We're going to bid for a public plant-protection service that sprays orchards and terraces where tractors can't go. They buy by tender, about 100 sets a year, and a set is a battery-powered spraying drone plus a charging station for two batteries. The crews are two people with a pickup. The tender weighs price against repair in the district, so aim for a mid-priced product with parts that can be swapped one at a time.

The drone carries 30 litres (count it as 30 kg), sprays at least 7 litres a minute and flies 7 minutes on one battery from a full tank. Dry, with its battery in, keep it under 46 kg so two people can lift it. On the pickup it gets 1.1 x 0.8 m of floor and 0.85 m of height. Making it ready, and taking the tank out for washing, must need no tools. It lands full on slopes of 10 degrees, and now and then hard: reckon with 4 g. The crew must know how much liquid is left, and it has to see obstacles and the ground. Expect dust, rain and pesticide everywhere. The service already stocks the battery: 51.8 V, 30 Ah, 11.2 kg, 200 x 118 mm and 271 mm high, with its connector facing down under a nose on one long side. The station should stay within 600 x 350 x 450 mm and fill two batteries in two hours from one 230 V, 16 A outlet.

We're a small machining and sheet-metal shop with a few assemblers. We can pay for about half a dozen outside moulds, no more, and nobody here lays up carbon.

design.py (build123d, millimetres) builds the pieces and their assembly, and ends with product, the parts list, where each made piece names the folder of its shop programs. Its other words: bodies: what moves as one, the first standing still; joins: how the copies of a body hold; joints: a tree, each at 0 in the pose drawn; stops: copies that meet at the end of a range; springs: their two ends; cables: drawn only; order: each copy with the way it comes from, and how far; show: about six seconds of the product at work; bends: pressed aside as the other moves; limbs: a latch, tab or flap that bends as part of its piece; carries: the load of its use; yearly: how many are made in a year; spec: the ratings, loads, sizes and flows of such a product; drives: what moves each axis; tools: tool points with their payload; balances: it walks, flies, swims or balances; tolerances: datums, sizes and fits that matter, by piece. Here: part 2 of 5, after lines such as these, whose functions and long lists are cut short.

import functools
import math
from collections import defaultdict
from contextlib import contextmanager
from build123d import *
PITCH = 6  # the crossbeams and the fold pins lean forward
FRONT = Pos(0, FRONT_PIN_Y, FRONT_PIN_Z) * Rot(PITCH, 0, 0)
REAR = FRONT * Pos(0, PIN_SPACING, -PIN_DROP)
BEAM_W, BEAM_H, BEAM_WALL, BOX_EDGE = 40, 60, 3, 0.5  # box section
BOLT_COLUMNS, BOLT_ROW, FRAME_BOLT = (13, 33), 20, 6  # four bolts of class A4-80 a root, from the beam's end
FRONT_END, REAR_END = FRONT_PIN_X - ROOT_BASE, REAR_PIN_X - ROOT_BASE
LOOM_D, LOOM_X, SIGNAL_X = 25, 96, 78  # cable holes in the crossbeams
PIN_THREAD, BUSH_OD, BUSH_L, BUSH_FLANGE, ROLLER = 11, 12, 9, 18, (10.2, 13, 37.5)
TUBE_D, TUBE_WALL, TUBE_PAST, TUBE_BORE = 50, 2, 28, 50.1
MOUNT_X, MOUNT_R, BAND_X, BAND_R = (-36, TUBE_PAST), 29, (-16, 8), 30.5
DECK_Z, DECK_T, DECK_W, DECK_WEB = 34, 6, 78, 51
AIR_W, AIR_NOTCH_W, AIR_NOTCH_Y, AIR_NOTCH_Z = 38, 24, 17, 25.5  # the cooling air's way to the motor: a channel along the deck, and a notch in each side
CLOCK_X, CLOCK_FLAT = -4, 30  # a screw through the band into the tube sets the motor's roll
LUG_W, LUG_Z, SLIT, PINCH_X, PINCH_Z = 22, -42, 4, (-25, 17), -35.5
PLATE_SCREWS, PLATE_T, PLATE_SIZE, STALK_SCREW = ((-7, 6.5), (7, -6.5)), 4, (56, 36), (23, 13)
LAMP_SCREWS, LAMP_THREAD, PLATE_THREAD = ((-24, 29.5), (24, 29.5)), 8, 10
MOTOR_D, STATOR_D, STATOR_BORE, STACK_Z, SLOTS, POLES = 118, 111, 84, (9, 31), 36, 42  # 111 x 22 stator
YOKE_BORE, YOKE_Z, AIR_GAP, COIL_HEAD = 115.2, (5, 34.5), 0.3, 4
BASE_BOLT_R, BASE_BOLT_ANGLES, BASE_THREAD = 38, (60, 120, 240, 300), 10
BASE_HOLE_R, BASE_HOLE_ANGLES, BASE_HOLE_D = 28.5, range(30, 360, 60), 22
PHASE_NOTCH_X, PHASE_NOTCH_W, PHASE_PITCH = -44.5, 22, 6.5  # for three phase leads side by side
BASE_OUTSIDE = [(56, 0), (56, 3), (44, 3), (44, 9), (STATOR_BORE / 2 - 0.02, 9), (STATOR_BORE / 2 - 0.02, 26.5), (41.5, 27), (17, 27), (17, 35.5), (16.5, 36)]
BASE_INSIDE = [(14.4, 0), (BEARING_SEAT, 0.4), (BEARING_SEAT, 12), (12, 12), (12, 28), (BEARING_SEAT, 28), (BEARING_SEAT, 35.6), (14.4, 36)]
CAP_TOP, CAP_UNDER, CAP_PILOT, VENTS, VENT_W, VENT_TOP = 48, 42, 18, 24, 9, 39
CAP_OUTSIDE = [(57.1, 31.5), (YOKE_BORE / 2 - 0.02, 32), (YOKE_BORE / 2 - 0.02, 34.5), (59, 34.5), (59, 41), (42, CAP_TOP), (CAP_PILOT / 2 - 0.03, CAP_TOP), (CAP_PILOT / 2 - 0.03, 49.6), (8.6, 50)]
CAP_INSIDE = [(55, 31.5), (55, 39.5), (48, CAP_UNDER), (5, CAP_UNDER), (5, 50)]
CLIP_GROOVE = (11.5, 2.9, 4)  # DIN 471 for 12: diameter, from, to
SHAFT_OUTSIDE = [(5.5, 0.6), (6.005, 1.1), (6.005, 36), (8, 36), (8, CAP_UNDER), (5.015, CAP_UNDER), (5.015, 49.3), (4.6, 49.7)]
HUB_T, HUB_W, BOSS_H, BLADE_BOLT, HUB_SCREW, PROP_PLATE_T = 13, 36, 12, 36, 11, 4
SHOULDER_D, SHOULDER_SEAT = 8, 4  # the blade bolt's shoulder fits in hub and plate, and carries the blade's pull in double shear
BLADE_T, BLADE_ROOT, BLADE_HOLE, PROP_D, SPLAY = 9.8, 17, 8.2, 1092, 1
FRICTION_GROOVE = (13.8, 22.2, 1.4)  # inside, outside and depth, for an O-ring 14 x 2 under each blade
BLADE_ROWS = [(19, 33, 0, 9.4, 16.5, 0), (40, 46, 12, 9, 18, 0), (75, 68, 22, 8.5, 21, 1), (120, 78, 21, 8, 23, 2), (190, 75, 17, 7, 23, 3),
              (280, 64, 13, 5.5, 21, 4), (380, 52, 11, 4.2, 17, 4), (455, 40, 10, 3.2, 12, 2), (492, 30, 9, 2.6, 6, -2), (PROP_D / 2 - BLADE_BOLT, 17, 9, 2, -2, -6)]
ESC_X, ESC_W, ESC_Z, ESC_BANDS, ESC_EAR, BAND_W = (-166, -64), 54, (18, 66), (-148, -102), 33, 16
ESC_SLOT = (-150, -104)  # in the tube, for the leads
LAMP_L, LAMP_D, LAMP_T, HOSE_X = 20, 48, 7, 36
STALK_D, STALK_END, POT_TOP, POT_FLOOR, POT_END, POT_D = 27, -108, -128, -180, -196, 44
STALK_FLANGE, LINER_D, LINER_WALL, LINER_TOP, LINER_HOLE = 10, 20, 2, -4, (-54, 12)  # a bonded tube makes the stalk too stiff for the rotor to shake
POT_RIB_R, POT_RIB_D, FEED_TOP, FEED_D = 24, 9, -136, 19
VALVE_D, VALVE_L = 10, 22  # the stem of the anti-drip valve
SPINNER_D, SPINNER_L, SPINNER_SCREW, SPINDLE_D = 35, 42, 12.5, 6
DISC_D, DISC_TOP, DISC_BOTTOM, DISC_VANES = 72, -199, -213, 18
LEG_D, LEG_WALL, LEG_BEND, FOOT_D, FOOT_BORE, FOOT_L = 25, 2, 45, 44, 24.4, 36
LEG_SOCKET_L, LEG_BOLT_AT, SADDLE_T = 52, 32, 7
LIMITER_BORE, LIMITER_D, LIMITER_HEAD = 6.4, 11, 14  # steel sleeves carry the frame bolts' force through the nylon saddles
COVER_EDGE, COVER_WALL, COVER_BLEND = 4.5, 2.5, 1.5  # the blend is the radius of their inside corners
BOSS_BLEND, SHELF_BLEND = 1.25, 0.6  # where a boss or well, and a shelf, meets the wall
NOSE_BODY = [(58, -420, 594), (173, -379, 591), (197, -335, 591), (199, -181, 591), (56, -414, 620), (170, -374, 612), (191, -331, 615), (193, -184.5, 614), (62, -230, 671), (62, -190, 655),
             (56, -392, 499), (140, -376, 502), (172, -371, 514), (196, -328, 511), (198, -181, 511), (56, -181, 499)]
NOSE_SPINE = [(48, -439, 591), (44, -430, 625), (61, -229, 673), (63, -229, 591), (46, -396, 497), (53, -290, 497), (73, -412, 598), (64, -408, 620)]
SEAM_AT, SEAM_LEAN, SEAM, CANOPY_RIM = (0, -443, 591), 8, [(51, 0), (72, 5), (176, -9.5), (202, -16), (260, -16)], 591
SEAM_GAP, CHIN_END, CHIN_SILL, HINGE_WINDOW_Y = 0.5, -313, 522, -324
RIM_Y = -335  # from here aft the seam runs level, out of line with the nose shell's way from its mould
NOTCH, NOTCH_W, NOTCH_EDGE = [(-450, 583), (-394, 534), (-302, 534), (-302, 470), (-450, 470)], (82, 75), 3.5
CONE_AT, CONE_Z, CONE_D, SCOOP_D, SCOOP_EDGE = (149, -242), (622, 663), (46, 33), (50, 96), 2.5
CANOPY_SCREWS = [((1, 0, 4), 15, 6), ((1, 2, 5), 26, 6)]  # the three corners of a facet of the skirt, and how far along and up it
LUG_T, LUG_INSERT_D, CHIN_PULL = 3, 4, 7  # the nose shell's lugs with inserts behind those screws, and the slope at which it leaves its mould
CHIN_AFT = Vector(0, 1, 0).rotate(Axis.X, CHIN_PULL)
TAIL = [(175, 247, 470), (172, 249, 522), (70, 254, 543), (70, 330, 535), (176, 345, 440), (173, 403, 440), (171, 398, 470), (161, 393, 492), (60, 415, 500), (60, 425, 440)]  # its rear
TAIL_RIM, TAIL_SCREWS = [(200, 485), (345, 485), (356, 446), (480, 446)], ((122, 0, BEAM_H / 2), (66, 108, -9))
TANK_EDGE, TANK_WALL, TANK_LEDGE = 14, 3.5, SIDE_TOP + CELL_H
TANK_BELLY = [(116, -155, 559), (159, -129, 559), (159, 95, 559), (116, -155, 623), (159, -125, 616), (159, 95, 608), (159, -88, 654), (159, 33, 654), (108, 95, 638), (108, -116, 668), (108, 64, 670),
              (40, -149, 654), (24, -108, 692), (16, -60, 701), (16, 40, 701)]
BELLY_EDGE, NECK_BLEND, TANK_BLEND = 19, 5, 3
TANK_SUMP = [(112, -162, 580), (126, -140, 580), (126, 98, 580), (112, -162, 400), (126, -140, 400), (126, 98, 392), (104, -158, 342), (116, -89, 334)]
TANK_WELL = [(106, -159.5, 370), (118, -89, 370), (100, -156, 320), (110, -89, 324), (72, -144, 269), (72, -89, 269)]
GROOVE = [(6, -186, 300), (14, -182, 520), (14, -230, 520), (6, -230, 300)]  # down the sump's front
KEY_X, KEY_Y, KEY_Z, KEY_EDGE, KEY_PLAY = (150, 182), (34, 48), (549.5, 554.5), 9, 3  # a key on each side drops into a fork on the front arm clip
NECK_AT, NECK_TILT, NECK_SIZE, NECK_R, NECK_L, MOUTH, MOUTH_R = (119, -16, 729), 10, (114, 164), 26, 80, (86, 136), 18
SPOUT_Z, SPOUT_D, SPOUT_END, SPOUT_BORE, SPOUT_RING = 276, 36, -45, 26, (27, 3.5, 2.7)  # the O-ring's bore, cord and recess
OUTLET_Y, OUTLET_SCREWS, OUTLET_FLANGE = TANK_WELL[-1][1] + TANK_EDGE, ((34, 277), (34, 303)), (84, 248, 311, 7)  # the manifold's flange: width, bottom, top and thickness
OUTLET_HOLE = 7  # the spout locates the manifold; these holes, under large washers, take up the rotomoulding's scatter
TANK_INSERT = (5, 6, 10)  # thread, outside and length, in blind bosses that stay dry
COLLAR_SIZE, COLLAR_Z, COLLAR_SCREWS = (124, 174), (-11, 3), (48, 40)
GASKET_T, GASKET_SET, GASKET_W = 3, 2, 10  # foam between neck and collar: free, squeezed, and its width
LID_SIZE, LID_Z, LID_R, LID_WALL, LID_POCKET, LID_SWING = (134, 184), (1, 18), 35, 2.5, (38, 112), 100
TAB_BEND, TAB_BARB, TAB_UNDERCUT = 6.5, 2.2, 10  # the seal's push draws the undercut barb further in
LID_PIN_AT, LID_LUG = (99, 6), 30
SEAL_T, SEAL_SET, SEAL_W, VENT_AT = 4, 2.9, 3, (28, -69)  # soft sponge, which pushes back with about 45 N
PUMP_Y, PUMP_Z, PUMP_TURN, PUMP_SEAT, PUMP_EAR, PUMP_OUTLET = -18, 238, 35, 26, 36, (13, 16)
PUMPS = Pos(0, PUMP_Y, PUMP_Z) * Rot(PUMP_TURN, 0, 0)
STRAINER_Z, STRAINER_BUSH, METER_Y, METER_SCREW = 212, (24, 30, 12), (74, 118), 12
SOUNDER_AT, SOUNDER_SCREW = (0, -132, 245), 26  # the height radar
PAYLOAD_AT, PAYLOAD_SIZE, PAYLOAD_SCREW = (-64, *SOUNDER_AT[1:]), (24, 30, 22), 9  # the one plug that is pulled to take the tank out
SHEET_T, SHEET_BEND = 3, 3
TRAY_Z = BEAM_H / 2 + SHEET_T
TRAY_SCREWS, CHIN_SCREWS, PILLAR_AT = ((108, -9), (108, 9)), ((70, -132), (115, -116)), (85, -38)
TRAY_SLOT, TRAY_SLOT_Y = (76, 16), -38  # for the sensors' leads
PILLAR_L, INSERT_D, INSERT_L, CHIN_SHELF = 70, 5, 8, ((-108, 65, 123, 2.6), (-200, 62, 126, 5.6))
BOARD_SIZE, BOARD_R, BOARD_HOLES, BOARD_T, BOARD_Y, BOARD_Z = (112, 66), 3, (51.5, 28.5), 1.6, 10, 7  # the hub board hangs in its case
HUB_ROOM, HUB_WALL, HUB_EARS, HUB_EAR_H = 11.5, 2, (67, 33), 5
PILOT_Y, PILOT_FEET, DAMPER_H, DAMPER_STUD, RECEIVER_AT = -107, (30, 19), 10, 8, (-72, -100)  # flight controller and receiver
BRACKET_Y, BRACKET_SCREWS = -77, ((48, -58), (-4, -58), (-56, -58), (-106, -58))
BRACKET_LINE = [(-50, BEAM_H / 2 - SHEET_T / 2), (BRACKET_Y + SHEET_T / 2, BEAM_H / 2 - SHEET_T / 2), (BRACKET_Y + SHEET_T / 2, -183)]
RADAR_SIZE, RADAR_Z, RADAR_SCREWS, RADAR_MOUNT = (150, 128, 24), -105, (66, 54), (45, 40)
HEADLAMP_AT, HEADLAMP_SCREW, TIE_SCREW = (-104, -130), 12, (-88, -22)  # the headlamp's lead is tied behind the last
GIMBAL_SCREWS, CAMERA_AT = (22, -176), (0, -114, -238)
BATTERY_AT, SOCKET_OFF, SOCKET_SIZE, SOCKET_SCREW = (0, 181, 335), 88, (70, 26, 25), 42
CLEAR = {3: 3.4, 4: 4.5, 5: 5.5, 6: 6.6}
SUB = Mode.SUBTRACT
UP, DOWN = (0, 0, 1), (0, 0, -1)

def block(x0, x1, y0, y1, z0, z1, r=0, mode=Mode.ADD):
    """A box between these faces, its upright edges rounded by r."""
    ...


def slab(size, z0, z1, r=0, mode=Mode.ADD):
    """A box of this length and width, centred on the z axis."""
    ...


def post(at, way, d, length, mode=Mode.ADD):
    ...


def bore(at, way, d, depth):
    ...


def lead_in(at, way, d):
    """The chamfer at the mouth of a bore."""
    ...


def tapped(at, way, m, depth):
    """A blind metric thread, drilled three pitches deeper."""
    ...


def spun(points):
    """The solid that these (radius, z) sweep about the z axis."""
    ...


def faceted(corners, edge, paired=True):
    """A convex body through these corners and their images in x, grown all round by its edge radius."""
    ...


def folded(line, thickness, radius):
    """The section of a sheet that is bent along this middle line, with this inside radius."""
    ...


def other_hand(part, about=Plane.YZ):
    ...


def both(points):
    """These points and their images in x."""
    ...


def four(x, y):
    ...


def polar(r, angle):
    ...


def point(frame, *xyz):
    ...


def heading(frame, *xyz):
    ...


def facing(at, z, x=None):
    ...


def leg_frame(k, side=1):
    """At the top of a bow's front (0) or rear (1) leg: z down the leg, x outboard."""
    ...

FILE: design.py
def make_foot_sleeve():
    with BuildPart() as sleeve:
        add(ring(FOOT_BORE, FOOT_D, FOOT_L).moved(Pos(0, 0, -FOOT_L / 2)))
        fillet(sleeve.edges().filter_by(GeomType.CIRCLE).group_by(SortBy.RADIUS)[-1], 4)
    return sleeve.part


@functools.cache
def leg_socket(k):
    """A saddle under the crossbeam's end, held by the root's four bolts, with a boss for the leg."""
    beam, end, out = ((FRONT, FRONT_END, -1), (REAR, REAR_END, 1))[k]
    x0, face, under = end - 44, BEAM_W / 2, -BEAM_H / 2
    shelf = [tuple(point(beam, x, out * y, z)) for x in (x0 + 3, end - 3) for y in (8 - face, face + SADDLE_T - 3) for z in (under - 3, under - 7)]
    ring = [tuple(point(leg_frame(k), *polar(15.5, a), 14)) for a in range(0, 360, 60)]
    with BuildPart() as socket:
        add(faceted(shelf + ring, 2.9, False))
        with Locations(leg_frame(k)):
            add(spun([(0, -5), (19, -5), (21, 4), (21, LEG_SOCKET_L - 8), (17, LEG_SOCKET_L), (0, LEG_SOCKET_L)]))
        with Locations(beam):
            block(x0, end, out * (5 - face), out * (face + SADDLE_T), under - 6, under)
            block(x0, end, out * face, out * (face + SADDLE_T), under, -under)
            block(x0 - 20, end + 20, -out * 40, out * face, under, 40, mode=SUB)
            for column in BOLT_COLUMNS:
                for z in (BOLT_ROW, -BOLT_ROW):
                    bore((end - column, out * face, z), (0, out, 0), LIMITER_D + 0.4, SADDLE_T)
        with Locations(leg_frame(k)):
            add(spun([(0, 0), (LEG_D / 2 + 0.15, 0), (LEG_D / 2 + 0.15, LEG_SOCKET_L - 1), (LEG_D / 2 + 1.15, LEG_SOCKET_L), (0, LEG_SOCKET_L)]), mode=SUB)
            bore((-25, 0, LEG_BOLT_AT), (1, 0, 0), CLEAR[5], 50)
            for s in (1, -1):
                bore((s * 18, 0, LEG_BOLT_AT), (s, 0, 0), 12, 20)
    return socket.part


def make_port_front_leg_socket():
    return leg_socket(0)


def make_starboard_front_leg_socket():
    return other_hand(leg_socket(0))


def make_port_rear_leg_socket():
    return leg_socket(1)


def make_starboard_rear_leg_socket():
    return other_hand(leg_socket(1))


# ======== Drive unit


def make_motor_mount():
    """A slit clamp for the tube, with four pads for the motor and two lugs for the pinch screws and the nozzle plate."""
    with BuildPart() as mount:
        for (x0, x1), r in ((MOUNT_X, MOUNT_R), (BAND_X, BAND_R)):
            with BuildSketch(Plane.YZ.offset(x0)) as section:
                with Locations((0, DECK_Z - DECK_T / 2)):
                    Rectangle(DECK_W, DECK_T)
                Rectangle(DECK_WEB, DECK_Z, align=(Align.CENTER, Align.MIN))
                Rectangle(AIR_W, DECK_Z, align=(Align.CENTER, Align.MIN), mode=SUB)
                Circle(r)
                Rectangle(LUG_W, -LUG_Z, align=(Align.CENTER, Align.MAX))
                fillet([v for v in section.vertices() if LUG_Z + 1 < v.Y < DECK_Z - 1 and abs(v.X) < DECK_W / 2 - 1 and abs(v.Y) > 1], 4.5)
            extrude(amount=x1 - x0)
        bore((MOUNT_X[0], 0, 0), (1, 0, 0), TUBE_D, MOUNT_X[1] - MOUNT_X[0])
        lead_in((MOUNT_X[0], 0, 0), (1, 0, 0), TUBE_D)
        block(*MOUNT_X, -SLIT / 2, SLIT / 2, LUG_Z, 0, mode=SUB)
        for s in (1, -1):
            block(-AIR_NOTCH_W / 2, AIR_NOTCH_W / 2, s * AIR_NOTCH_Y, s * DECK_W, AIR_NOTCH_Z, DECK_Z, 6.2, SUB)
            block(*BAND_X, s * CLOCK_FLAT, s * DECK_W, -10, 10, mode=SUB)
            bore((CLOCK_X, 0, 0), (0, s, 0), 4, CLOCK_FLAT)
        for x in PINCH_X:
            bore((x, 0, PINCH_Z), (0, 1, 0), CLEAR[4], LUG_W / 2)
            bore((x, 0, PINCH_Z), (0, -1, 0), 4, LUG_W / 2)
        for x, y in PLATE_SCREWS:
            tapped((x, y, LUG_Z), UP, 4, PLATE_THREAD)
        for angle in BASE_BOLT_ANGLES:
            bore((*polar(BASE_BOLT_R, angle), DECK_Z), DOWN, CLEAR[4], DECK_T)
        for y, z in LAMP_SCREWS:
            tapped((MOUNT_X[1], y, z), (-1, 0, 0), 3, LAMP_THREAD)
    return mount.part


def make_nozzle_plate():
    with BuildPart() as plate:
        with BuildSketch():
            RectangleRounded(*PLATE_SIZE, 5)
            with Locations(*PLATE_SCREWS):
                Circle(CLEAR[4] / 2, mode=SUB)
            with Locations(*four(*STALK_SCREW)):
                Circle(2, mode=SUB)
        extrude(amount=PLATE_T)
    return plate.part


def make_motor_base():
    """Carries the stator outside and both bearings inside; six holes let the cooling air through."""
    with BuildPart() as base:
        with BuildSketch(Plane.XZ):
            Polygon(*BASE_OUTSIDE, *BASE_INSIDE[::-1], align=None)
        revolve(axis=Axis.Z)
        for angle in BASE_HOLE_ANGLES:
            bore((*polar(BASE_HOLE_R, angle), 0), UP, BASE_HOLE_D, STACK_Z[1])
        for angle in BASE_BOLT_ANGLES:
            tapped((*polar(BASE_BOLT_R, angle), 0), UP, 4, BASE_THREAD)
        block(-MOTOR_D, PHASE_NOTCH_X, -PHASE_NOTCH_W / 2, PHASE_NOTCH_W / 2, 0, BASE_OUTSIDE[1][1], 3.2, SUB)
    return base.part


def make_stator():
    with BuildPart() as stator:
        with BuildSketch(Plane.XY.offset(STACK_Z[0])):
            Circle(STATOR_D / 2)
            Circle(STATOR_BORE / 2, mode=SUB)
            with PolarLocations(STATOR_D / 2, SLOTS):
                Rectangle(3, 2, mode=SUB)
        extrude(amount=STACK_Z[1] - STACK_Z[0])
    return stator.part


def make_winding():
    """The coil heads above and below the stack."""
    with BuildPart() as winding:
        with BuildSketch():
            Circle(46.5)
            Circle(45, mode=SUB)
            with PolarLocations(49.6, SLOTS):
                Rectangle(7.4, 6.6)
        extrude(amount=COIL_HEAD)
    return winding.part


def make_magnet_ring():
    with BuildPart() as ring:
        with BuildSketch(Plane.XY.offset(STACK_Z[0])):
            Circle(YOKE_BORE / 2 - 0.02)
            Circle(STATOR_D / 2 + AIR_GAP, mode=SUB)
            with PolarLocations(STATOR_D / 2 + AIR_GAP, POLES):
                Rectangle(2, 1.2, mode=SUB)
        extrude(amount=STACK_Z[1] - STACK_Z[0])
    return ring.part


def make_rotor_yoke():
    with BuildPart() as yoke:
        with BuildSketch(Plane.XY.offset(YOKE_Z[0])):
            Circle(MOTOR_D / 2)
            Circle(YOKE_BORE / 2, mode=SUB)
        extrude(amount=YOKE_Z[1] - YOKE_Z[0])
    return yoke.part


def make_rotor_cap():
    """Its castellated rim goes into the yoke; the gaps are the cooling slots."""
    with BuildPart() as cap:
        with BuildSketch(Plane.XZ):
            Polygon(*CAP_OUTSIDE, *CAP_INSIDE[::-1], align=None)
        revolve(axis=Axis.Z)
        with BuildSketch(Plane.XY.offset(VENT_TOP)):
            with PolarLocations(MOTOR_D / 2 - 2, VENTS):
                Rectangle(10, VENT_W)
        extrude(amount=-10, mode=SUB)
        for x, y in four(HUB_SCREW, HUB_SCREW):
            bore((x, y, CAP_UNDER), UP, 4, CAP_TOP - CAP_UNDER)
        for s in (1, -1):
            bore((0, s * BLADE_BOLT, CAP_UNDER), UP, CLEAR[6], CAP_TOP - CAP_UNDER)  # for the blade bolt's tip
    return cap.part


def make_motor_shaft():
    groove, z0, z1 = CLIP_GROOVE
    with BuildPart() as shaft:
        with BuildSketch(Plane.XZ):
            Polygon((0, SHAFT_OUTSIDE[0][1]), *SHAFT_OUTSIDE, (0, SHAFT_OUTSIDE[-1][1]), align=None)
            with Locations((groove / 2, z0)):
                Rectangle(1, z1 - z0, align=Align.MIN, mode=SUB)
        revolve(axis=Axis.Z)
        tapped((0, 0, SHAFT_OUTSIDE[-1][1]), DOWN, 5, PIN_THREAD)
    return shaft.part


def make_circlip():
    inner = CLIP_GROOVE[0] / 2
    with BuildPart() as clip:
        with BuildSketch():
            with Locations((0, 0.36)):
                Circle(inner + 1.44)
            with Locations((-3.35, -3.5), (3.35, -3.5)):
                Rectangle(3.4, 9, align=(Align.CENTER, Align.MAX))
            Circle(inner + 3.3, mode=Mode.INTERSECT)
            Circle(inner, mode=SUB)
            Rectangle(3.3, 14, align=(Align.CENTER, Align.MAX), mode=SUB)
        extrude(amount=1)
    return clip.part


def make_propeller_hub():
    """The lower clamp. Its boss stops the blades side by side, and an O-ring under each blade's washer gives the friction."""
    with BuildPart() as hub:
        with BuildSketch():
            SlotCenterToCenter(2 * BLADE_BOLT, HUB_W, rotation=90)
        extrude(amount=HUB_T)
        slab((HUB_W, 2 * (BLADE_BOLT - BLADE_ROOT)), HUB_T, HUB_T + BOSS_H)
        bore((0, 0, 0), UP, CAP_PILOT, HUB_T + BOSS_H)
        for x, y in four(HUB_SCREW, HUB_SCREW):
            bore((x, y, 0), UP, CLEAR[4], HUB_T + BOSS_H)
        for s in (1, -1):
            bore((0, s * BLADE_BOLT, 0), UP, 6, HUB_T)
            bore((0, s * BLADE_BOLT, HUB_T), DOWN, SHOULDER_D, SHOULDER_SEAT)
        with BuildSketch(Plane.XY.offset(HUB_T)):
            with Locations((0, BLADE_BOLT), (0, -BLADE_BOLT)):
                Circle(FRICTION_GROOVE[1] / 2)
                Circle(FRICTION_GROOVE[0] / 2, mode=SUB)
        extrude(amount=-FRICTION_GROOVE[2], mode=SUB)
    return hub.part


def make_propeller_plate():
    with BuildPart() as plate:
        with BuildSketch():
            SlotCenterToCenter(2 * BLADE_BOLT, HUB_W - 2, rotation=90)
            with Locations(*four(HUB_SCREW, HUB_SCREW)):
                Circle(CLEAR[4] / 2, mode=SUB)
            with Locations((0, BLADE_BOLT), (0, -BLADE_BOLT)):
                Circle(SHOULDER_D / 2, mode=SUB)
        extrude(amount=PROP_PLATE_T)
    return plate.part


def aerofoil(x, chord, angle, thick, lead, z):
    """A blade's section, its leading edge toward +y."""
    stations, halves = (1, 0.75, 0.5, 0.25, 0.07, 0), (0.07, 0.27, 0.44, 0.5, 0.34, 0)
    camber = [0.006 * angle * chord * s * (1 - s) for s in stations]
    loop = [(s, c + h * thick) for s, c, h in zip(stations, camber, halves)] + [(s, c - h * thick) for s, c, h in zip(stations, camber, halves)][-2::-1]
    points = [Vector(0, lead - s * chord, h).rotate(Axis.X, angle) + Vector(x, 0, z) for s, h in loop]
    return Wire([Edge.make_spline(points, parameters=list(range(len(points)))), Edge.make_line(points[-1], points[0])])


@functools.cache
def make_anticlockwise_blade():
    with BuildPart() as blade:
        add(Solid.make_loft([aerofoil(*row) for row in BLADE_ROWS]))
        with BuildSketch():
            Circle(BLADE_ROOT - 0.5)
            Polygon((0, 0.5 - BLADE_ROOT), (14, -BLADE_ROOT), (21, -BLADE_ROOT), (24, -12), (24, 12), (21, BLADE_ROOT), (14, BLADE_ROOT), (0, BLADE_ROOT - 0.5), align=None)
            Circle(4.05, mode=SUB)
        extrude(amount=BLADE_T / 2, both=True)
    return blade.part


def make_clockwise_blade():
    return other_hand(make_anticlockwise_blade(), Plane.XZ)


def make_blade_washer():
    return ring(BLADE_HOLE, 30, 1)


def make_blade_bolt():
    r, top = SHOULDER_D / 2 - 0.01, SHOULDER_SEAT + BOSS_H + PROP_PLATE_T
    with BuildPart() as bolt:
        add(spun([(0, -11), (3, -11), (3, -2.6), (2.3, -2.6), (2.3, 0), (r, 0), (r, top), (6.5, top), (6.5, top + 5), (6, top + 5.5), (0, top + 5.5)]))
        with BuildSketch(Plane.XY.offset(top + 5.5)):
            RegularPolygon(2, 6, major_radius=False)
        extrude(amount=-3.3, mode=SUB)
    return bolt.part


def make_speed_controller():
    """A potted case with fins, saddled on the tube."""
    (x0, x1), (z0, z1) = ESC_X, ESC_Z
    with BuildPart() as esc:
        block(x0, x1, -ESC_W / 2, ESC_W / 2, z0, z1 - 9, 6)
        block(x0, x1, -ESC_W / 2, ESC_W / 2, z1 - 17, z1 - 16.2, mode=SUB)  # the seam under its heat sink
        block(x0 + 0.8, x1 - 0.8, 0.8 - ESC_W / 2, ESC_W / 2 - 0.8, z1 - 17, z1 - 16.2, 5.2)
        with Locations(*[(0, y, 0) for y in range(-21, 22, 6)]):
            block(x0 + 6, x1 - 6, -1, 1, z1 - 9, z1)
        for x in ESC_BANDS:
            block(x - 6, x + 6, -ESC_EAR - 5, ESC_EAR + 5, z0, z0 + 5, 3)
            for s in (1, -1):
                bore((x, s * ESC_EAR, z0), UP, 3.4, 5)
        bore((x0, 0, 0), (1, 0, 0), TUBE_D, x1 - x0)
        block(ESC_SLOT[0], ESC_SLOT[1], -12, 12, z0, 34, 6, SUB)  # where its leads come in
    return esc.part


def make_controller_band():
    top = ESC_Z[0] - 1
    with BuildPart() as band:
        with BuildSketch(Plane.YZ):
            Circle(TUBE_D / 2 + 3)
            with Locations((0, top / 2 + 1)):
                Rectangle(2 * ESC_EAR + 9, top - 2)
            Circle(TUBE_D / 2, mode=SUB)
            Rectangle(TUBE_D, 40, align=(Align.CENTER, Align.MIN), mode=SUB)
            with Locations((0, top)):
                Rectangle(90, 30, align=(Align.CENTER, Align.MIN), mode=SUB)
        extrude(amount=BAND_W / 2, both=True)
        for s in (1, -1):
            bore((0, s * ESC_EAR, top), DOWN, 2.3, 12)
    return band.part


def make_lamp_holder():
    """Closes the tube. The atomizer's hose and lead leave through its floor."""
    x0 = MOUNT_X[1]
    with BuildPart() as holder:
        post((x0, 0, 0), (1, 0, 0), 2 * MOUNT_R - 2, LAMP_L)
        for y, z in LAMP_SCREWS:
            block(x0, x0 + 4, y - 4, y + 4, 0, z + 4)
        block(x0, x0 + LAMP_L - 2, -12, 12, -38, -20, 4)
        bore((x0, 0, 0), (1, 0, 0), TUBE_D - 6, LAMP_L)
        bore((x0 + LAMP_L - LAMP_T, 0, 0), (1, 0, 0), LAMP_D + 0.2, LAMP_T)
        bore((x0 + LAMP_L - LAMP_T / 2, -MOUNT_R, 0), (0, 1, 0), CLEAR[3], 2 * MOUNT_R)
        block(x0 + 2, x0 + LAMP_L - 5, -9.5, 9.5, -40, -10, 4, SUB)
        for y, z in LAMP_SCREWS:
            bore((x0, y, z), (1, 0, 0), CLEAR[3], 4)
    return holder.part


def make_arm_lamp():
    with BuildPart() as lamp:
        post((0, 0, 3), DOWN, LAMP_D, LAMP_T)
        post((0, 0, 3), UP, 30, 4)
        for s in (1, -1):
            bore((s * LAMP_D / 2, 0, 3 - LAMP_T / 2), (-s, 0, 0), 3, 5)
    return lamp.part


def make_lamp_lens():
    with BuildPart() as lens:
        with BuildSketch(Plane.XZ) as section:
            Polygon((0, 10), (17, 10), (17, 3), (LAMP_D / 2 + 1, 3), (LAMP_D / 2 + 1, 7), (20, 7), (20, 17), (0, 17), align=None)
            fillet(section.vertices().sort_by_distance((20, 17, 0))[0], 8)
        revolve(axis=Axis.Z)
        block(-10, 10, -39, -22, 3, 11, 6)
    return lens.part


# ======== Atomizer


POT_SCREWS = [polar(POT_RIB_R, a) for a in (62, 118, 242, 298)]


def make_atomizer_stalk():
    with BuildPart() as stalk:
        slab(PLATE_SIZE, -STALK_FLANGE, 0, 5)
        with BuildSketch(Plane.XZ):
            Polygon((0, -STALK_FLANGE), (STALK_D / 2 + 4, -STALK_FLANGE), (STALK_D / 2, -STALK_FLANGE - 12), (STALK_D / 2, STALK_END), (POT_D / 2, POT_TOP + 5), (POT_D / 2, POT_TOP), (0, POT_TOP), align=None)
        revolve(axis=Axis.Z)
        for x, y in POT_SCREWS:
            post((x, y, POT_TOP), UP, POT_RIB_D, 5)
            bore((x, y, POT_TOP), UP, CLEAR[3], 5)
            bore((x, y, POT_TOP + 5), UP, 6.5, 14)
        seat = LINER_D / 2 + 0.1
        add(spun([(0, 0), (14, 0), (14, -3), (seat, -3), (seat, STALK_END), (18, POT_TOP + 4), (18, POT_TOP), (0, POT_TOP)]), mode=SUB)
        with BuildSketch(Plane.YZ):
            with Locations((0, LINER_HOLE[0] + 4)):
                SlotOverall(32, 15, rotation=90)  # window for the lead
        extrude(amount=STALK_D, mode=SUB)
        for x, y in four(*STALK_SCREW):
            bore((x, y, 0), DOWN, CLEAR[4], STALK_FLANGE)
    return stalk.part


def make_stalk_liner():
    """Along x, as it is sawn."""
    with BuildPart() as liner:
        with BuildSketch(Plane.YZ.offset(STALK_END)):
            Circle(LINER_D / 2)
            Circle(LINER_D / 2 - LINER_WALL, mode=SUB)
        extrude(amount=LINER_TOP - STALK_END)
        bore((LINER_HOLE[0], 0, 0), UP, LINER_HOLE[1], LINER_D)
    return liner.part


def make_atomizer_housing():
    """The motor's pot, with the feed passage that ends over the disc's eye."""
    with BuildPart() as pot:
        post((0, 0, POT_END), UP, POT_D, POT_TOP - POT_END)
        for x, y in POT_SCREWS:
            post((x, y, POT_END + 6), UP, POT_RIB_D, POT_TOP - POT_END - 6)
            bore((x, y, POT_TOP), DOWN, 2.3, 12)
        post((HOSE_X, 0, POT_END), UP, FEED_D, FEED_TOP - POT_END)
        block(10, HOSE_X, -6, 6, POT_END, FEED_TOP - 24)
        bore((0, 0, POT_TOP), DOWN, SPINNER_D + 1, POT_TOP - POT_FLOOR)
        bore((0, 0, POT_END), UP, SPINDLE_D + 2, 20)
        bore((0, 0, POT_FLOOR), DOWN, 16, 7)  # seat of the 6 x 16 x 7 shaft seal
        for s in (1, -1):
            bore((0, s * SPINNER_SCREW, POT_END), UP, CLEAR[3], 20)
            bore((0, s * SPINNER_SCREW, POT_END), UP, 6.5, 8)
        bore((HOSE_X, 0, FEED_TOP), DOWN, VALVE_D + 0.3, VALVE_L + 1)  # the valve's stem is bonded in
        for k in range(4):
            block(-POT_D, 0, -9, 9, POT_FLOOR + 11 * k, POT_FLOOR + 11 * k + 8, mode=SUB)  # on the inboard side: the rotor's wash cools the sealed motor, and the pot drains
        bore((HOSE_X, 0, FEED_TOP), DOWN, 6, FEED_TOP - POT_END - 2.5)
        bore((HOSE_X, 0, POT_END + 6), (-1, 0, 0), 5.6, HOSE_X - 13)
        bore((13, 0, POT_END), UP, 6, 9.5)
    return pot.part


def make_atomizer_disc():
    """Liquid falls into the eye, and is flung out between the vanes."""
    r = DISC_D / 2
    with BuildPart() as disc:
        add(spun([(0, DISC_BOTTOM), (r - 3, DISC_BOTTOM), (r - 3, DISC_BOTTOM + 2), (6.5, DISC_BOTTOM + 2), (6.5, DISC_TOP), (0, DISC_TOP)]))
        add(spun([(18, DISC_TOP), (20, DISC_TOP), (r, DISC_BOTTOM + 6.5), (r, DISC_BOTTOM + 5), (18, DISC_BOTTOM + 7)]))
        with BuildSketch(Plane.XY.offset(DISC_BOTTOM + 2)):
            with PolarLocations(26, DISC_VANES):
                Rectangle(13, 1.4)
        extrude(amount=5.2)
        with BuildSketch(Plane.XY.offset(DISC_TOP)):
            Circle(SPINDLE_D / 2 + 0.1)
            with Locations((2.6, 0)):
                Rectangle(2, 8, align=(Align.MIN, Align.CENTER), mode=SUB)  # the spindle's flat
        extrude(amount=-10, mode=SUB)
        bore((0, 0, DISC_BOTTOM), UP, CLEAR[3], 4)
    return disc.part


def make_atomizer_motor():
    with BuildPart() as case:
        post((0, 0, 0), UP, SPINNER_D, SPINNER_L)
        bore((0, 0, 8), UP, 18.4, SPINNER_L - 14)
        bore((0, 0, 0), UP, SPINDLE_D + 0.06, SPINNER_L - 2)
        for s in (1, -1):
            bore((0, s * SPINNER_SCREW, 0), UP, 3, 6)
    return case.part


def make_atomizer_spindle():
    tip = DISC_TOP - 10 - POT_FLOOR
    with BuildPart() as rotor:
        post((0, 0, tip), UP, SPINDLE_D, SPINNER_L - 3 - tip)
        post((0, 0, 8.1), UP, 18, SPINNER_L - 14.2)
        block(2.5, 4, -4, 4, tip, tip + 10.5, mode=SUB)
        bore((0, 0, tip), UP, 3, 8)
    return rotor.part


def make_drip_valve():
    """Keeps the tank from running out through the idle pump."""
    with BuildPart() as valve:
        with BuildSketch():
            RegularPolygon(8, 6, major_radius=False)
        extrude(amount=14)
        post((0, 0, 0), DOWN, VALVE_D, VALVE_L)
        bore((0, 0, -VALVE_L), UP, 6, VALVE_L + 14)
        bore((0, 0, 4), UP, 8.1, 10)
    return valve.part


# ======== Covers


def prism(corners, way):
    """The solid that this polygon sweeps along this way."""
    return Solid.extrude(Face(Wire.make_polygon(corners)), way)


def notch(inset):
    """The recess over the radar. It narrows toward the rear, as draft."""
    with BuildPart() as recess:
        with BuildSketch(Plane.YZ):
            Polygon(*NOTCH, align=None)
            if inset:
                offset(amount=inset, kind=Kind.INTERSECTION)
        extrude(amount=NOTCH_W[0], both=True)
        (wide, narrow), front, rear = [w / 2 + inset for w in NOTCH_W], NOTCH[0][0] - 5, NOTCH[2][0] + 5
        add(prism([(-wide, front, 450), (wide, front, 450), (narrow, rear, 450), (-narrow, rear, 450)], (0, 0, 150)), mode=Mode.INTERSECT)
        fillet(recess.edges(), COVER_BLEND + inset)
    return recess.part


@functools.cache
def nose_facets(inset):
    """The nose with its spine, before its recesses are sunk. The creases beside the spine are blended on the outside."""
    with BuildPart() as body:
        add(faceted(NOSE_BODY, COVER_EDGE - inset))
        add(faceted(NOSE_SPINE, COVER_EDGE - inset))
        if not inset:
            fillet(body.edges(Select.NEW), COVER_BLEND)
    return body.part


@functools.cache
def nose(inset):
    """The nose as one solid, or the room inside it."""
    (x, y), floor = CONE_AT, CONE_Z[0] - inset
    with BuildPart() as body:
        add(nose_facets(inset))
        add(notch(inset), mode=SUB)
        fillet(body.edges(Select.NEW), COVER_BLEND if inset else NOTCH_EDGE)
        with Locations((x, y, 0), (-x, y, 0)):
            add(spun([(0, floor), (SCOOP_D[0] / 2 + inset / 2, floor), (SCOOP_D[1] / 2 + 1.2 * inset, CONE_Z[1]), (0, CONE_Z[1])]), mode=SUB)
            fillet(body.edges(Select.NEW), COVER_BLEND if inset else SCOOP_EDGE)
            cone = spun([(0, CONE_Z[0] - 4), (CONE_D[0] / 2 - inset, CONE_Z[0] - 4), (CONE_D[1] / 2 - inset, CONE_Z[1] - inset), (0, CONE_Z[1] - inset)])
            add(cone.fillet(4 - inset, cone.edges().filter_by(GeomType.CIRCLE).sort_by(Axis.Z)[-1:]))
        fillet(body.edges().filter_by(GeomType.CIRCLE).filter_by_position(Axis.Z, floor - 0.01, floor + 0.01), SCOOP_EDGE if inset else COVER_BLEND)
    return body.part


def above_seam(lift):
    frame, line = Pos(SEAM_AT) * Rot(SEAM_LEAN, 0, 0), [(-x, z) for x, z in SEAM[::-1]] + SEAM
    return prism([point(frame, x, -100, z + lift) for x, z in line + [(line[-1][0], 200), (line[0][0], 200)]], heading(frame, 0, 1, 0) * 450)


def canopy_side():
    """All that lies above the canopy's rim."""
    with BuildPart() as side:
        add(above_seam(SEAM_GAP / 2))
        block(-260, 260, RIM_Y, -100, CANOPY_RIM, 760)
    return side.part


def behind_chin():
    """Where the nose shell is open: toward the rear, and at each fold hinge. The step between them leans, for the mould shuts there."""
    with BuildPart() as gap:
        block(-260, 260, CHIN_END, -100, 420, 760)
        for s in (1, -1):
            add(prism([(s * x, y, CHIN_SILL) for x, y in ((130, -100), (160, HINGE_WINDOW_Y), (260, HINGE_WINDOW_Y), (260, -100))], (0, 0, 760 - CHIN_SILL)))
            block(s * 180, s * 260, RIM_Y, -100, CANOPY_RIM - SEAM_GAP, 760)
    return gap.part


def canopy_screws():
    """On the skirt's surface, z outward."""
    frames = []
    for corners, along, up in CANOPY_SCREWS:
        for s in (1, -1):
            a, b, c = [Vector(s * x, y, z) for x, y, z in (NOSE_BODY[k] for k in corners)]
            facet = Plane(a, x_dir=b - a, z_dir=(b - a).cross(c - a))
            out = math.copysign(1, facet.z_dir.Z)
            frames.append(facing(facet.from_local_coords((along, up, out * COVER_EDGE)), facet.z_dir * out))
    return frames


# On the canopy's spine, under the radar that looks up: y up the slope, z outward
ROOF_LEAD = 42  # from the radar's middle to the hole for its lead, which is sealed with silicone
ROOF_SLOPE = math.degrees(math.atan2(NOSE_SPINE[2][2] - NOSE_SPINE[1][2], NOSE_SPINE[2][1] - NOSE_SPINE[1][1]))
ROOF = Pos(0, *NOSE_SPINE[1][1:]) * Rot(ROOF_SLOPE, 0, 0) * Pos(0, 134, COVER_EDGE)


def make_canopy(drilled=True):
    """Two bosses with inserts stand on the pillars; the skirt is screwed to the nose shell's lugs."""
    foot = TRAY_Z + PILLAR_L
    with BuildPart() as canopy:
        with Locations(*[FRONT * Pos(x, y, foot) for x, y in both([PILLAR_AT])]):
            add(spun([(INSERT_D / 2, 0), (4.5, 0), (5, 30), (0, 30), (0, 13), (INSERT_D / 2 - 0.1, 13), (INSERT_D / 2, INSERT_L)]))
        add(nose_facets(COVER_WALL / 2), mode=Mode.INTERSECT)
        add((nose(0) - nose(COVER_WALL)) & canopy_side())
        fillet(canopy.edges(Select.NEW), BOSS_BLEND)
        if drilled:
            with Locations(*canopy_screws()):
                bore((0, 0, 1), DOWN, CLEAR[3], COVER_WALL + 2)
            with Locations(ROOF):
                for s in (1, -1):
                    bore((s * SOUNDER_SCREW, 0, 1), DOWN, CLEAR[4], COVER_WALL + 2)
                bore((0, ROOF_LEAD, 1), DOWN, 7, COVER_WALL + 2)
    return canopy.part


def behind_lug(screw):
    """The room from the skirt aft, as wide and high as this screw's lug."""
    middle, half = point(screw, 0, 0, -COVER_WALL) - CHIN_AFT * 22, 2 - 6 * heading(screw, *UP).dot(CHIN_AFT)
    return prism([middle + Vector(x, 0, z) for x, z in ((-half, -10), (half, -10), (half, 6), (-half, 6))], CHIN_AFT * 95) & nose(COVER_WALL)


def chin_shelf(y):
    """How thick the nose shell's shelves are here."""
    (y0, *_, t0), (y1, *_, t1) = CHIN_SHELF
    return t0 + (t1 - t0) * (y - y0) / (y1 - y0)

def make_nose_shell(drilled=True):
    """Two shelves hang it under the avionics tray. It leaves its mould forward."""
    room, top = nose(COVER_WALL), BEAM_H / 2
    with BuildPart() as shell:
        with Locations(FRONT):
            for s in (1, -1):
                ConvexPolyhedron([(s * x, y, z) for y, *across, t in CHIN_SHELF for x in across for z in (top, top - t)])
        add(nose_facets(COVER_WALL / 2), mode=Mode.INTERSECT)
        add(nose(0) - room - above_seam(-SEAM_GAP / 2) - behind_chin())
        fillet(shell.edges(Select.NEW).sort_by(Axis.X), SHELF_BLEND)
        for screw in canopy_screws():
            add(behind_lug(screw) - room.moved(Pos(CHIN_AFT * (LUG_T / -heading(screw, *UP).dot(CHIN_AFT)))))
        if drilled:
            with Locations(*canopy_screws()):
                bore((0, 0, 0), DOWN, LUG_INSERT_D, COVER_WALL + LUG_T + 2)
            with Locations(FRONT):
                for x, y in both(CHIN_SCREWS):
                    bore((x, y, top), DOWN, CLEAR[3], 7)
    return shell.part


def under_tail():
    """All that lies below the rear cover's rim."""
    return prism([(-260, y, z) for y, z in TAIL_RIM + [(TAIL_RIM[-1][0], 380), (TAIL_RIM[0][0], 380)]], (520, 0, 0))


def tail_wells():
    """The outsides of the four wells that the screws lie in."""
    well = spun([(0, 0), (6.8, 0), (9, 125), (0, 125)])
    return [REAR * Pos(at) * well.fillet(BOSS_BLEND, well.edges().group_by(Axis.Z)[0]) for at in both(TAIL_SCREWS)]


def socket_window():
    """Round the battery socket's pedestal."""
    with BuildPart() as window:
        with Locations(Pos(0, BATTERY_AT[1] + SOCKET_OFF, TAIL[2][2]) * Rot(PITCH, 0, 0)):
            slab((2 * SOCKET_SCREW + 16, 31), -5, 20, 5)
    return window.part


def make_rear_cover():
    with BuildPart() as cover:
        add(tail_wells())
        add(faceted(TAIL, COVER_EDGE - COVER_WALL / 2), mode=Mode.INTERSECT)
        add(faceted(TAIL, COVER_EDGE) - faceted(TAIL, COVER_EDGE - COVER_WALL) - under_tail() - socket_window())
        fillet(cover.edges(Select.NEW), BOSS_BLEND)
        well = spun([(0, 3), (4.5, 3), (6.7, 125), (0, 125)])
        with Locations(*[REAR * Pos(at) for at in both(TAIL_SCREWS)]):
            add(well.fillet(BOSS_BLEND, well.edges().group_by(Axis.Z)[0]), mode=SUB)
            bore((0, 0, 0), UP, CLEAR[3], 3)
    return cover.part


# ======== Tank


@functools.cache
def tank(inset):
    """The closed moulding, or the room inside it."""
    edge = TANK_EDGE - inset
    with BuildPart() as neck:
        slab((NECK_SIZE[0] - 2 * inset, NECK_SIZE[1] - 2 * inset), -NECK_L, -inset, NECK_R - inset)
        fillet(neck.edges().group_by(Axis.Z)[-1], 6 - inset)
    with BuildPart() as sump:
        add(faceted(TANK_WELL, edge))
        post((0, -100, SPOUT_Z), (0, 1, 0), SPOUT_D - 2 * inset, 100 + SPOUT_END - inset)
        fillet(sump.edges(Select.NEW), TANK_BLEND + inset)
        for x, z in both(OUTLET_SCREWS):
            pocket = Solid.make_cylinder(TANK_INSERT[1] / 2 + inset, TANK_INSERT[2] + 1 + inset, Plane((x, OUTLET_Y, z), z_dir=(0, -1, 0)))
            add(pocket.fillet(1 + inset, pocket.edges().group_by(Axis.Y)[0]), mode=SUB)
        add(faceted(TANK_SUMP, edge))
        add(faceted(GROOVE, TANK_EDGE + inset), mode=SUB)
        fillet(sump.edges(Select.NEW), 6 - inset)
    with BuildPart() as body:
        add(faceted(TANK_BELLY, BELLY_EDGE - inset))
        for side in (1, -1):
            add(neck_frame(side) * neck.part)
            fillet(body.edges(Select.NEW), NECK_BLEND + inset)
        for part in (faceted([(x, y, z) for x in KEY_X for y in KEY_Y for z in KEY_Z], KEY_EDGE - inset), sump.part):
            add(part)
            fillet(body.edges(Select.NEW), TANK_BLEND + inset)
    return body.part


def neck_frame(side):
    return Pos(side * NECK_AT[0], *NECK_AT[1:]) * Rot(0, side * NECK_TILT, 0)


def lid_frame(side):
    """Under the collar, on the squeezed gasket."""
    return neck_frame(side) * Pos(0, 0, GASKET_SET)


def make_tank():
    with BuildPart() as shell:
        add(tank(0))
        add(tank(TANK_WALL), mode=SUB)
        with Locations(neck_frame(1), neck_frame(-1)):
            slab(MOUTH, -8, 2, MOUTH_R, SUB)
            for x, y in four(*COLLAR_SCREWS):
                bore((x, y, 0), DOWN, CLEAR[3], TANK_WALL + 1)
        bore((0, SPOUT_END, SPOUT_Z), (0, -1, 0), SPOUT_BORE, 6)
    return shell.part


def make_lid_collar():
    (y, z), (low, top) = LID_PIN_AT, COLLAR_Z
    stop = [Vector(y, z) + Vector(LID_SIZE[1] / 2 - y, up).rotate(Axis.Z, -LID_SWING) for up in (9.5, 6)]  # the open lid leans on it
    with BuildPart() as collar:
        slab([size + 2.4 for size in COLLAR_SIZE], low, low + 3, NECK_R + 6.2)  # a bead, which stops beside the tab
        block(-13, 13, CATCH_Y - 2, CATCH_Y, low, top, mode=SUB)
        slab(COLLAR_SIZE, low, top, NECK_R + 5)
        slab((NECK_SIZE[0] + 1.6, NECK_SIZE[1] + 1.6), low, 0, NECK_R + 0.8, SUB)
        slab((MOUTH[0] - 2, MOUTH[1] - 2), 0, top, MOUTH_R - 1, SUB)
        with BuildSketch(Plane.YZ):
            with Locations((y, z)):
                Circle(5)
            Polygon((COLLAR_SIZE[1] / 2 - 1, low), (y + 8, z - 7), *stop, (y + 4, z + 1), (y - 5, z), (y - 5, -1), (COLLAR_SIZE[1] / 2 - 1, -1), align=None)
            with Locations((y, z)):
                Circle(2.05, mode=SUB)
        extrude(amount=LID_LUG / 2, both=True)
        with BuildSketch(Plane.YZ):
            Polygon((CATCH_Y, low), (CATCH_Y + 5, low), (CATCH_Y + 5, low + 5 * TAB_SLOPE), align=None)  # the barb's seat
        extrude(amount=13, both=True, mode=SUB)
        for x, y in four(*COLLAR_SCREWS):
            bore((x, y, 0), UP, CLEAR[3], top)
    return collar.part


def make_neck_gasket():
    with BuildPart() as gasket:
        with BuildSketch():
            RectangleRounded(MOUTH[0] + 2 * GASKET_W, MOUTH[1] + 2 * GASKET_W, NECK_R - 4)
            RectangleRounded(*MOUTH, MOUTH_R, mode=SUB)
            with Locations(*four(*COLLAR_SCREWS)):
                Circle(CLEAR[3] / 2, mode=SUB)
        extrude(amount=GASKET_T)
    return gasket.part


SEAL_TOP = COLLAR_Z[1] + SEAL_SET
CATCH_Y, TAB_SLOPE = -COLLAR_SIZE[1] / 2, math.tan(math.radians(TAB_UNDERCUT))


def seal_ring():
    with BuildSketch() as outline:
        for inset, mode in ((3, Mode.ADD), (3 + SEAL_W, SUB)):
            RectangleRounded(COLLAR_SIZE[0] - 2 * inset, COLLAR_SIZE[1] - 2 * inset, NECK_R + 5 - inset, mode=mode)
    return outline.sketch


def make_lid():
    """Two finger pockets leave a bar between them. The tab in front snaps under the collar."""
    (y, z), (low, top) = LID_PIN_AT, LID_Z
    pockets = [(s * (LID_POCKET[0] / 2 + 8), 0, 0) for s in (1, -1)]
    with BuildPart() as lid:
        slab(LID_SIZE, low, top, LID_R)
        fillet(lid.edges().group_by(Axis.Z)[-1], 2)
        slab((LID_SIZE[0] - 2 * LID_WALL, LID_SIZE[1] - 2 * LID_WALL), low, top - LID_WALL, LID_R - LID_WALL, SUB)
        extrude(Plane.XY.offset(SEAL_TOP) * seal_ring(), amount=top - SEAL_TOP)
        with Locations(*pockets):
            slab((LID_POCKET[0] + 2 * LID_WALL, LID_POCKET[1] + 2 * LID_WALL), 6, top - 1, 12)
            slab(LID_POCKET, 6 + LID_WALL, top, 12 - LID_WALL, SUB)
        for s in (1, -1):
            with BuildSketch(Plane.YZ.offset(s * (LID_LUG / 2 + 5.3))):
                with Locations((y, z)):
                    Circle(5)
                Polygon((LID_SIZE[1] / 2 - 2, z - 3), (y, z - 3), (y, z + 5), (LID_SIZE[1] / 2 - 2, top - 2), align=None)
                with Locations((y, z)):
                    Circle(2.15, mode=SUB)
            extrude(amount=5, both=True)
        block(-13, 13, CATCH_Y - 8, CATCH_Y, low, top - 3, mode=SUB)
        with BuildSketch(Plane.YZ):
            under = COLLAR_Z[0] - 0.25
            Polygon((CATCH_Y - 2.7, top - 2), (CATCH_Y - 2.7, under), (CATCH_Y - 6, under - 3.5), (CATCH_Y - 5, under - 5.5), (CATCH_Y - 0.5, under - 5.2), (CATCH_Y + TAB_BARB, under - 0.5),
                    (CATCH_Y + TAB_BARB, under + TAB_BARB * TAB_SLOPE), (CATCH_Y - 0.3, under - 0.3 * TAB_SLOPE), (CATCH_Y - 0.3, top - 2), align=None)
        extrude(amount=11, both=True)
        with Locations((*VENT_AT, top)):
            bore((0, 0, 0), DOWN, 4, 1.2)
            for x, d in ((0, 2.5), (4, 2), (-4, 2)):
                bore((x, 0, 0), DOWN, d, LID_WALL)
    return lid.part


def make_vent_valve():
    """An umbrella under the lid: it lets air in and no liquid out.."""
    with BuildPart() as valve:
        add(spun([(0, -1.2), (2, -1.2), (6.5, -0.4), (6.5, 0), (1.25, 0), (1.25, LID_WALL - 1.2), (1.7, LID_WALL - 1.2), (1, LID_WALL), (0, LID_WALL)]))
    return valve.part


def make_lid_seal():
    with BuildPart() as seal:
        extrude(seal_ring(), amount=SEAL_T)
    return seal.part


# ======== Pumps


def pump_frame(side):
    """z outboard along the shaft, y toward the flowmeter."""
    return PUMPS * facing((side * PUMP_SEAT, 0, 0), (side, 0, 0), (0, 0, -side))


def make_manifold():
    """Four screws draw it against the O-ring on the tank's spout. It holds the strainer, and carries both pumps, the flowmeter and the height radar.."""
    (x, y, z), (wide, low, high, thick), (ring_bore, cord, recess) = SOUNDER_AT, OUTLET_FLANGE, SPOUT_RING
    with BuildPart() as manifold:
        post((0, PUMP_Y, STRAINER_Z), UP, 38, SPOUT_Z + 21 - STRAINER_Z)
        with BuildSketch(Plane.XZ.offset(-OUTLET_Y)):
            with Locations((0, (low + high) / 2)):
                RectangleRounded(wide, high - low, 8)
        extrude(amount=-thick)
        post((0, OUTLET_Y, SPOUT_Z), (0, 1, 0), SPOUT_D + 14, SPOUT_END + 10 - OUTLET_Y)
        post((0, SPOUT_END, SPOUT_Z), (0, 1, 0), 34, PUMP_Y - SPOUT_END)
        block(-10, 10, y, PUMP_Y, z - 4, z + 5)
        block(-40, 40, y - 28, y + 28, z, z + 5, 8)
        block(PAYLOAD_AT[0] - PAYLOAD_SIZE[0] / 2, 0, y - PAYLOAD_SIZE[1] / 2, y + PAYLOAD_SIZE[1] / 2, z, z + 5, 3)
        with Locations(PUMPS):
            post((-PUMP_SEAT, 0, 0), (1, 0, 0), 36, 2 * PUMP_SEAT)
            block(-6, 6, 0, METER_Y[1] - 4, -10, 0)
            block(-20, 20, METER_Y[0] + 8, METER_Y[1] - 8, 0, 4, 4)
            block(-6, 6, 0, METER_Y[1] - 4, 0, 4)
            for s in (1, -1):
                block(s * (PUMP_SEAT - 12), s * PUMP_SEAT, -PUMP_EAR - 6, PUMP_EAR + 6, -6, 6)
                for ear in (PUMP_EAR, -PUMP_EAR):
                    bore((s * PUMP_SEAT, ear, 0), (-s, 0, 0), 3.4, 12)
                bore((s * METER_SCREW, sum(METER_Y) / 2, 0), UP, CLEAR[4], 4)
                bore((s * PUMP_SEAT, 0, 0), (-s, 0, 0), 25, 1.6)  # for the O-ring
                bore((s * PUMP_SEAT, 0, 0), (-s, 0, 0), 20.2, 7)
            bore((-PUMP_SEAT, 0, 0), (1, 0, 0), 15, 2 * PUMP_SEAT)
        block(-11, 11, y - 28, y + 28, z - 5, z, mode=SUB)
        bore((0, PUMP_Y, STRAINER_Z), UP, STRAINER_BUSH[1] + 0.2, STRAINER_BUSH[2])
        bore((0, PUMP_Y, STRAINER_Z + 12), UP, 26, 32)
        bore((0, PUMP_Y, STRAINER_Z), UP, 20.4, SPOUT_Z + 15 - STRAINER_Z)
        with Locations(facing((0, OUTLET_Y, SPOUT_Z), (0, 1, 0))):
            r, deep = SPOUT_D / 2 + 0.4, SPOUT_END - OUTLET_Y
            add(spun([(0, 0), (r + TANK_BLEND + 1, 0), (r, TANK_BLEND + 1), (r, deep), (ring_bore / 2 + cord, deep), (ring_bore / 2 + cord, deep + recess), (0, deep + recess)]), mode=SUB)
        bore((0, SPOUT_END, SPOUT_Z), (0, 1, 0), SPOUT_BORE - 2, PUMP_Y - SPOUT_END)
        for u, v in both(OUTLET_SCREWS):
            bore((u, OUTLET_Y, v), (0, 1, 0), OUTLET_HOLE, thick)
        for s in (1, -1):
            bore((s * SOUNDER_SCREW, y, z), UP, CLEAR[4], 5)
            bore((PAYLOAD_AT[0], y + s * PAYLOAD_SCREW, z), UP, CLEAR[3], 5)
    return manifold.part


def make_payload_socket():
    """Its top lies on z = 0. The plug goes in at the front; the leads of pumps and sensors are moulded into its back."""
    with BuildPart() as socket:
        slab(PAYLOAD_SIZE[:2], -PAYLOAD_SIZE[2], 0, 3)
        post((0, -PAYLOAD_SIZE[1] / 2, -PAYLOAD_SIZE[2] / 2), (0, -1, 0), 18, 12)
        for s in (1, -1):
            bore((0, s * PAYLOAD_SCREW, 0), DOWN, 3, 7)
    return socket.part


def make_strainer_bush():
    return ring(*STRAINER_BUSH)


def make_strainer():
    with BuildPart() as strainer:
        with BuildSketch(Plane.XY.offset(-12)):
            Circle(19)
            with PolarLocations(21, 6):
                Circle(5, mode=SUB)
        extrude(amount=12)
        post((0, 0, 0), UP, STRAINER_BUSH[0], 10)
        post((0, 0, 10), UP, 20, 40)
        bore((0, 0, 10), UP, 17.6, 40)
        with Locations(Rot(0, 0, 0), Rot(0, 0, 60), Rot(0, 0, 120)):
            block(-11, 11, -3, 3, 14, 42, mode=SUB)  # windows for the mesh
    return strainer.part


def pump_body(hand):
    z, x = PUMP_OUTLET
    with BuildPart() as pump:
        add(spun([(0, -6), (10, -6), (10, 0), (28, 0), (28, 26), (24, 28), (24, 64), (30, 70), (30, 83), (27, 86), (22, 86), (21, 84.5), (8, 84.5), (7, 86), (0, 86)]))
        block(-6, 6, -PUMP_EAR - 6, PUMP_EAR + 6, 0, 4, 5)
        post((-hand * x, 0, z), (0, 1, 0), 12, 42)
        add(spun([(0, -6), (7, -6), (7, 6), (23, 6), (23, 20), (12.3, 20), (12.3, 60), (3.03, 60), (3.03, 70), (0, 70)]), mode=SUB)
        bore((-hand * x, 0, z), (0, 1, 0), 8, 42)
        for s in (1, -1):
            bore((0, s * PUMP_EAR, 0), UP, CLEAR[4], 4)
    return pump.part


def make_port_pump():
    return pump_body(1)


def make_starboard_pump():
    return pump_body(-1)


def make_impeller():
    with BuildPart() as impeller:
        add(spun([(0, 16), (21, 16), (21, 19.9), (12, 19.9), (12, 59.9), (3, 59.9), (3, 69), (0, 69)]))
        with BuildSketch(Plane.XY.offset(6.2)):
            with PolarLocations(14, 6):
                Rectangle(13, 1.6, rotation=20)
        extrude(amount=10)
    return impeller.part


def make_flowmeter():
    x, z = PUMP_SEAT + PUMP_OUTLET[0], PUMP_OUTLET[1]
    with BuildPart() as meter:
        block(-x - 11, x + 11, *METER_Y, 4, z + 12, 5)
        for s in (1, -1):
            post((s * x, METER_Y[0] - 10, z), (0, 1, 0), 12, METER_Y[1] - METER_Y[0] + 20)
            bore((s * x, METER_Y[0] - 10, z), (0, 1, 0), 8, METER_Y[1] - METER_Y[0] + 20)
            bore((s * METER_SCREW, sum(METER_Y) / 2, 4), UP, 4, 8)
    return meter.part


def make_small_radar():
    with BuildPart() as radar:
        slab((76, 50), -16, 0, 8)
        chamfer(radar.edges().group_by(Axis.Z)[0], 3)
        for s in (1, -1):
            bore((s * SOUNDER_SCREW, 0, 0), DOWN, 4, 8)
    return radar.part


# ======== Nose equipment


TRAY_THREADS = [(x, y + BOARD_Y) for x, y in four(*HUB_EARS)] + [(x, y + PILOT_Y) for x, y in four(*PILOT_FEET)]


def make_avionics_tray():
    with BuildPart() as tray:
        with BuildSketch() as plate:
            Polygon((-120, 30), (-126, -30), (-126, -124), (-76, -142), (76, -142), (126, -124), (126, -30), (120, 30), (76, 50), (-76, 50), align=None)
            fillet(plate.vertices(), 8)
            with Locations(*both([(SIGNAL_X, 0)])):
                Circle(LOOM_D / 2 + 0.4, mode=SUB)
            with Locations((0, TRAY_SLOT_Y)):
                SlotOverall(*TRAY_SLOT, mode=SUB)
            with Locations((0, PILOT_Y)):
                RectangleRounded(40, 40, 8, mode=SUB)
            with Locations(*both([PILLAR_AT])):
                Circle(CLEAR[4] / 2, mode=SUB)
            with Locations(*both(TRAY_SCREWS + CHIN_SCREWS), *BRACKET_SCREWS):
                Circle(CLEAR[3] / 2, mode=SUB)
            with Locations(*TRAY_THREADS):
                Circle(1.5, mode=SUB)
        extrude(amount=SHEET_T)
    return tray.part


def make_slot_grommet():
    with BuildPart() as grommet:
        for grow, z0, z1, mode in ((3, 0, 1, Mode.ADD), (0, -SHEET_T, 0, Mode.ADD), (1, -SHEET_T - 1, -SHEET_T, Mode.ADD), (-3, -SHEET_T - 1, 1, SUB)):
            with BuildSketch(Plane.XY.offset(z0)):
                SlotOverall(TRAY_SLOT[0] + grow, TRAY_SLOT[1] + grow)
            extrude(amount=z1 - z0, mode=mode)
    return grommet.part


def make_radar_bracket():
    (x, z), bottom = HEADLAMP_AT, BRACKET_LINE[-1][1]
    corners = [(58, bottom), (58, 40), (x - 12, 40), (x - 12, -96), (x + 4, -104), (x - 12, -112), (x - 12, z - 21), (-58, z - 21), (-58, bottom)]
    with BuildPart() as bracket:
        extrude(Plane.YZ * folded(BRACKET_LINE, SHEET_T, SHEET_BEND), amount=12 - x, both=True)
        with BuildSketch(Plane.XZ) as outline:
            Polygon(*corners, align=None)
            fillet(outline.vertices(), 5)
            with Locations((0, RADAR_Z)):
                RectangleRounded(56, 60, 8, mode=SUB)
            with Locations(*[(u, v + RADAR_Z) for u, v in four(*RADAR_MOUNT)]):
                Circle(CLEAR[4] / 2, mode=SUB)
            with Locations(TIE_SCREW):
                Circle(1.5, mode=SUB)
            with Locations(HEADLAMP_AT):
                Circle(3, mode=SUB)  # for its lead
            with Locations(*both([GIMBAL_SCREWS]), (x, z + HEADLAMP_SCREW), (x, z - HEADLAMP_SCREW)):
                Circle(CLEAR[3] / 2, mode=SUB)
        extrude(amount=100, mode=Mode.INTERSECT)
        for u, y in BRACKET_SCREWS:
            bore((u, y, BEAM_H / 2), DOWN, 3, SHEET_T)
    return bracket.part


def make_front_radar():
    """Its back lies on z = 0."""
    w, h, t = RADAR_SIZE
    with BuildPart() as radar:
        slab((w, h), 0, t, 8)
        chamfer(radar.edges().group_by(Axis.Z)[-1], 1.5)
        slab((w - 26, h - 24), t, t + 1.5, 10)
        slab((w + 2, h + 2), t - 9, t - 8.2, mode=SUB)  # the seam of its cover
        slab((w - 1.6, h - 1.6), t - 9, t - 8.2, 7.2)
        post((w / 2, -36, 7.5), (1, 0, 0), 14, 7)  # the cap of its service port
        for x, y in four(*RADAR_SCREWS):
            bore((x, y, t), DOWN, 3, 9)
        for x, y in four(*RADAR_MOUNT):
            bore((x, y, 0), UP, 4, 9)
    return radar.part


def make_headlamp():
    with BuildPart() as lamp:
        with BuildSketch() as outline:
            Rectangle(40, 42)
            chamfer(outline.vertices(), 8)
        extrude(amount=16)
        bore((0, 0, 16), DOWN, 22, 3)
        for s in (1, -1):
            bore((0, s * HEADLAMP_SCREW, 0), UP, 3, 7)
    return lamp.part


def make_headlamp_lens():
    with BuildPart() as lens:
        post((0, 0, 13), UP, 21.8, 6)
        fillet(lens.edges().group_by(Axis.Z)[-1], 2.5)
    return lens.part


def make_gimbal():
    """Its origin is on the tilt axis."""
    back, screw_z = BRACKET_Y - CAMERA_AT[1], GIMBAL_SCREWS[1] - CAMERA_AT[2]
    with BuildPart() as gimbal:
        slab((88, 56), 30, 56, 12)
        slab((92, 60), 36, 54, 14)
        post((-46, -8, 44), (-1, 0, 0), 14, 5)
        block(-34, 34, -8, back, 56, 68)
        for s in (1, -1):
            block(s * 6, s * 28, -9, -3, 57, 66, mode=SUB)
            block(s * 25.1, s * 36, -9, 9, 0, 30)
            post((s * 25.1, 0, 0), (s, 0, 0), 24, 11)
            bore((s * 25, 0, 0), (s, 0, 0), 6.06, 7)
            bore((s * GIMBAL_SCREWS[0], back, screw_z), (0, -1, 0), 3, 7)
    return gimbal.part


def make_camera():
    with BuildPart() as camera:
        Box(50, 30, 34)
        fillet(camera.edges(), 6)
        post((-31, 0, 0), (1, 0, 0), 6, 62)
        post((0, -15, -2), (0, -1, 0), 20, 4)
        post((0, -19, -2), (0, -1, 0), 12, 2)
    return camera.part


def make_camera_guard():
    with BuildPart() as guard:
        for wall, mode in ((0, Mode.ADD), (2, SUB)):
            add(faceted([(27, y, z) for y in (11, -11) for z in (-19, 40)], 17 - wall), mode=mode)
            if not wall:
                slab((92, 60), 27, 30, 19)
        slab((100, 70), 30, 70, mode=SUB)
    return guard.part
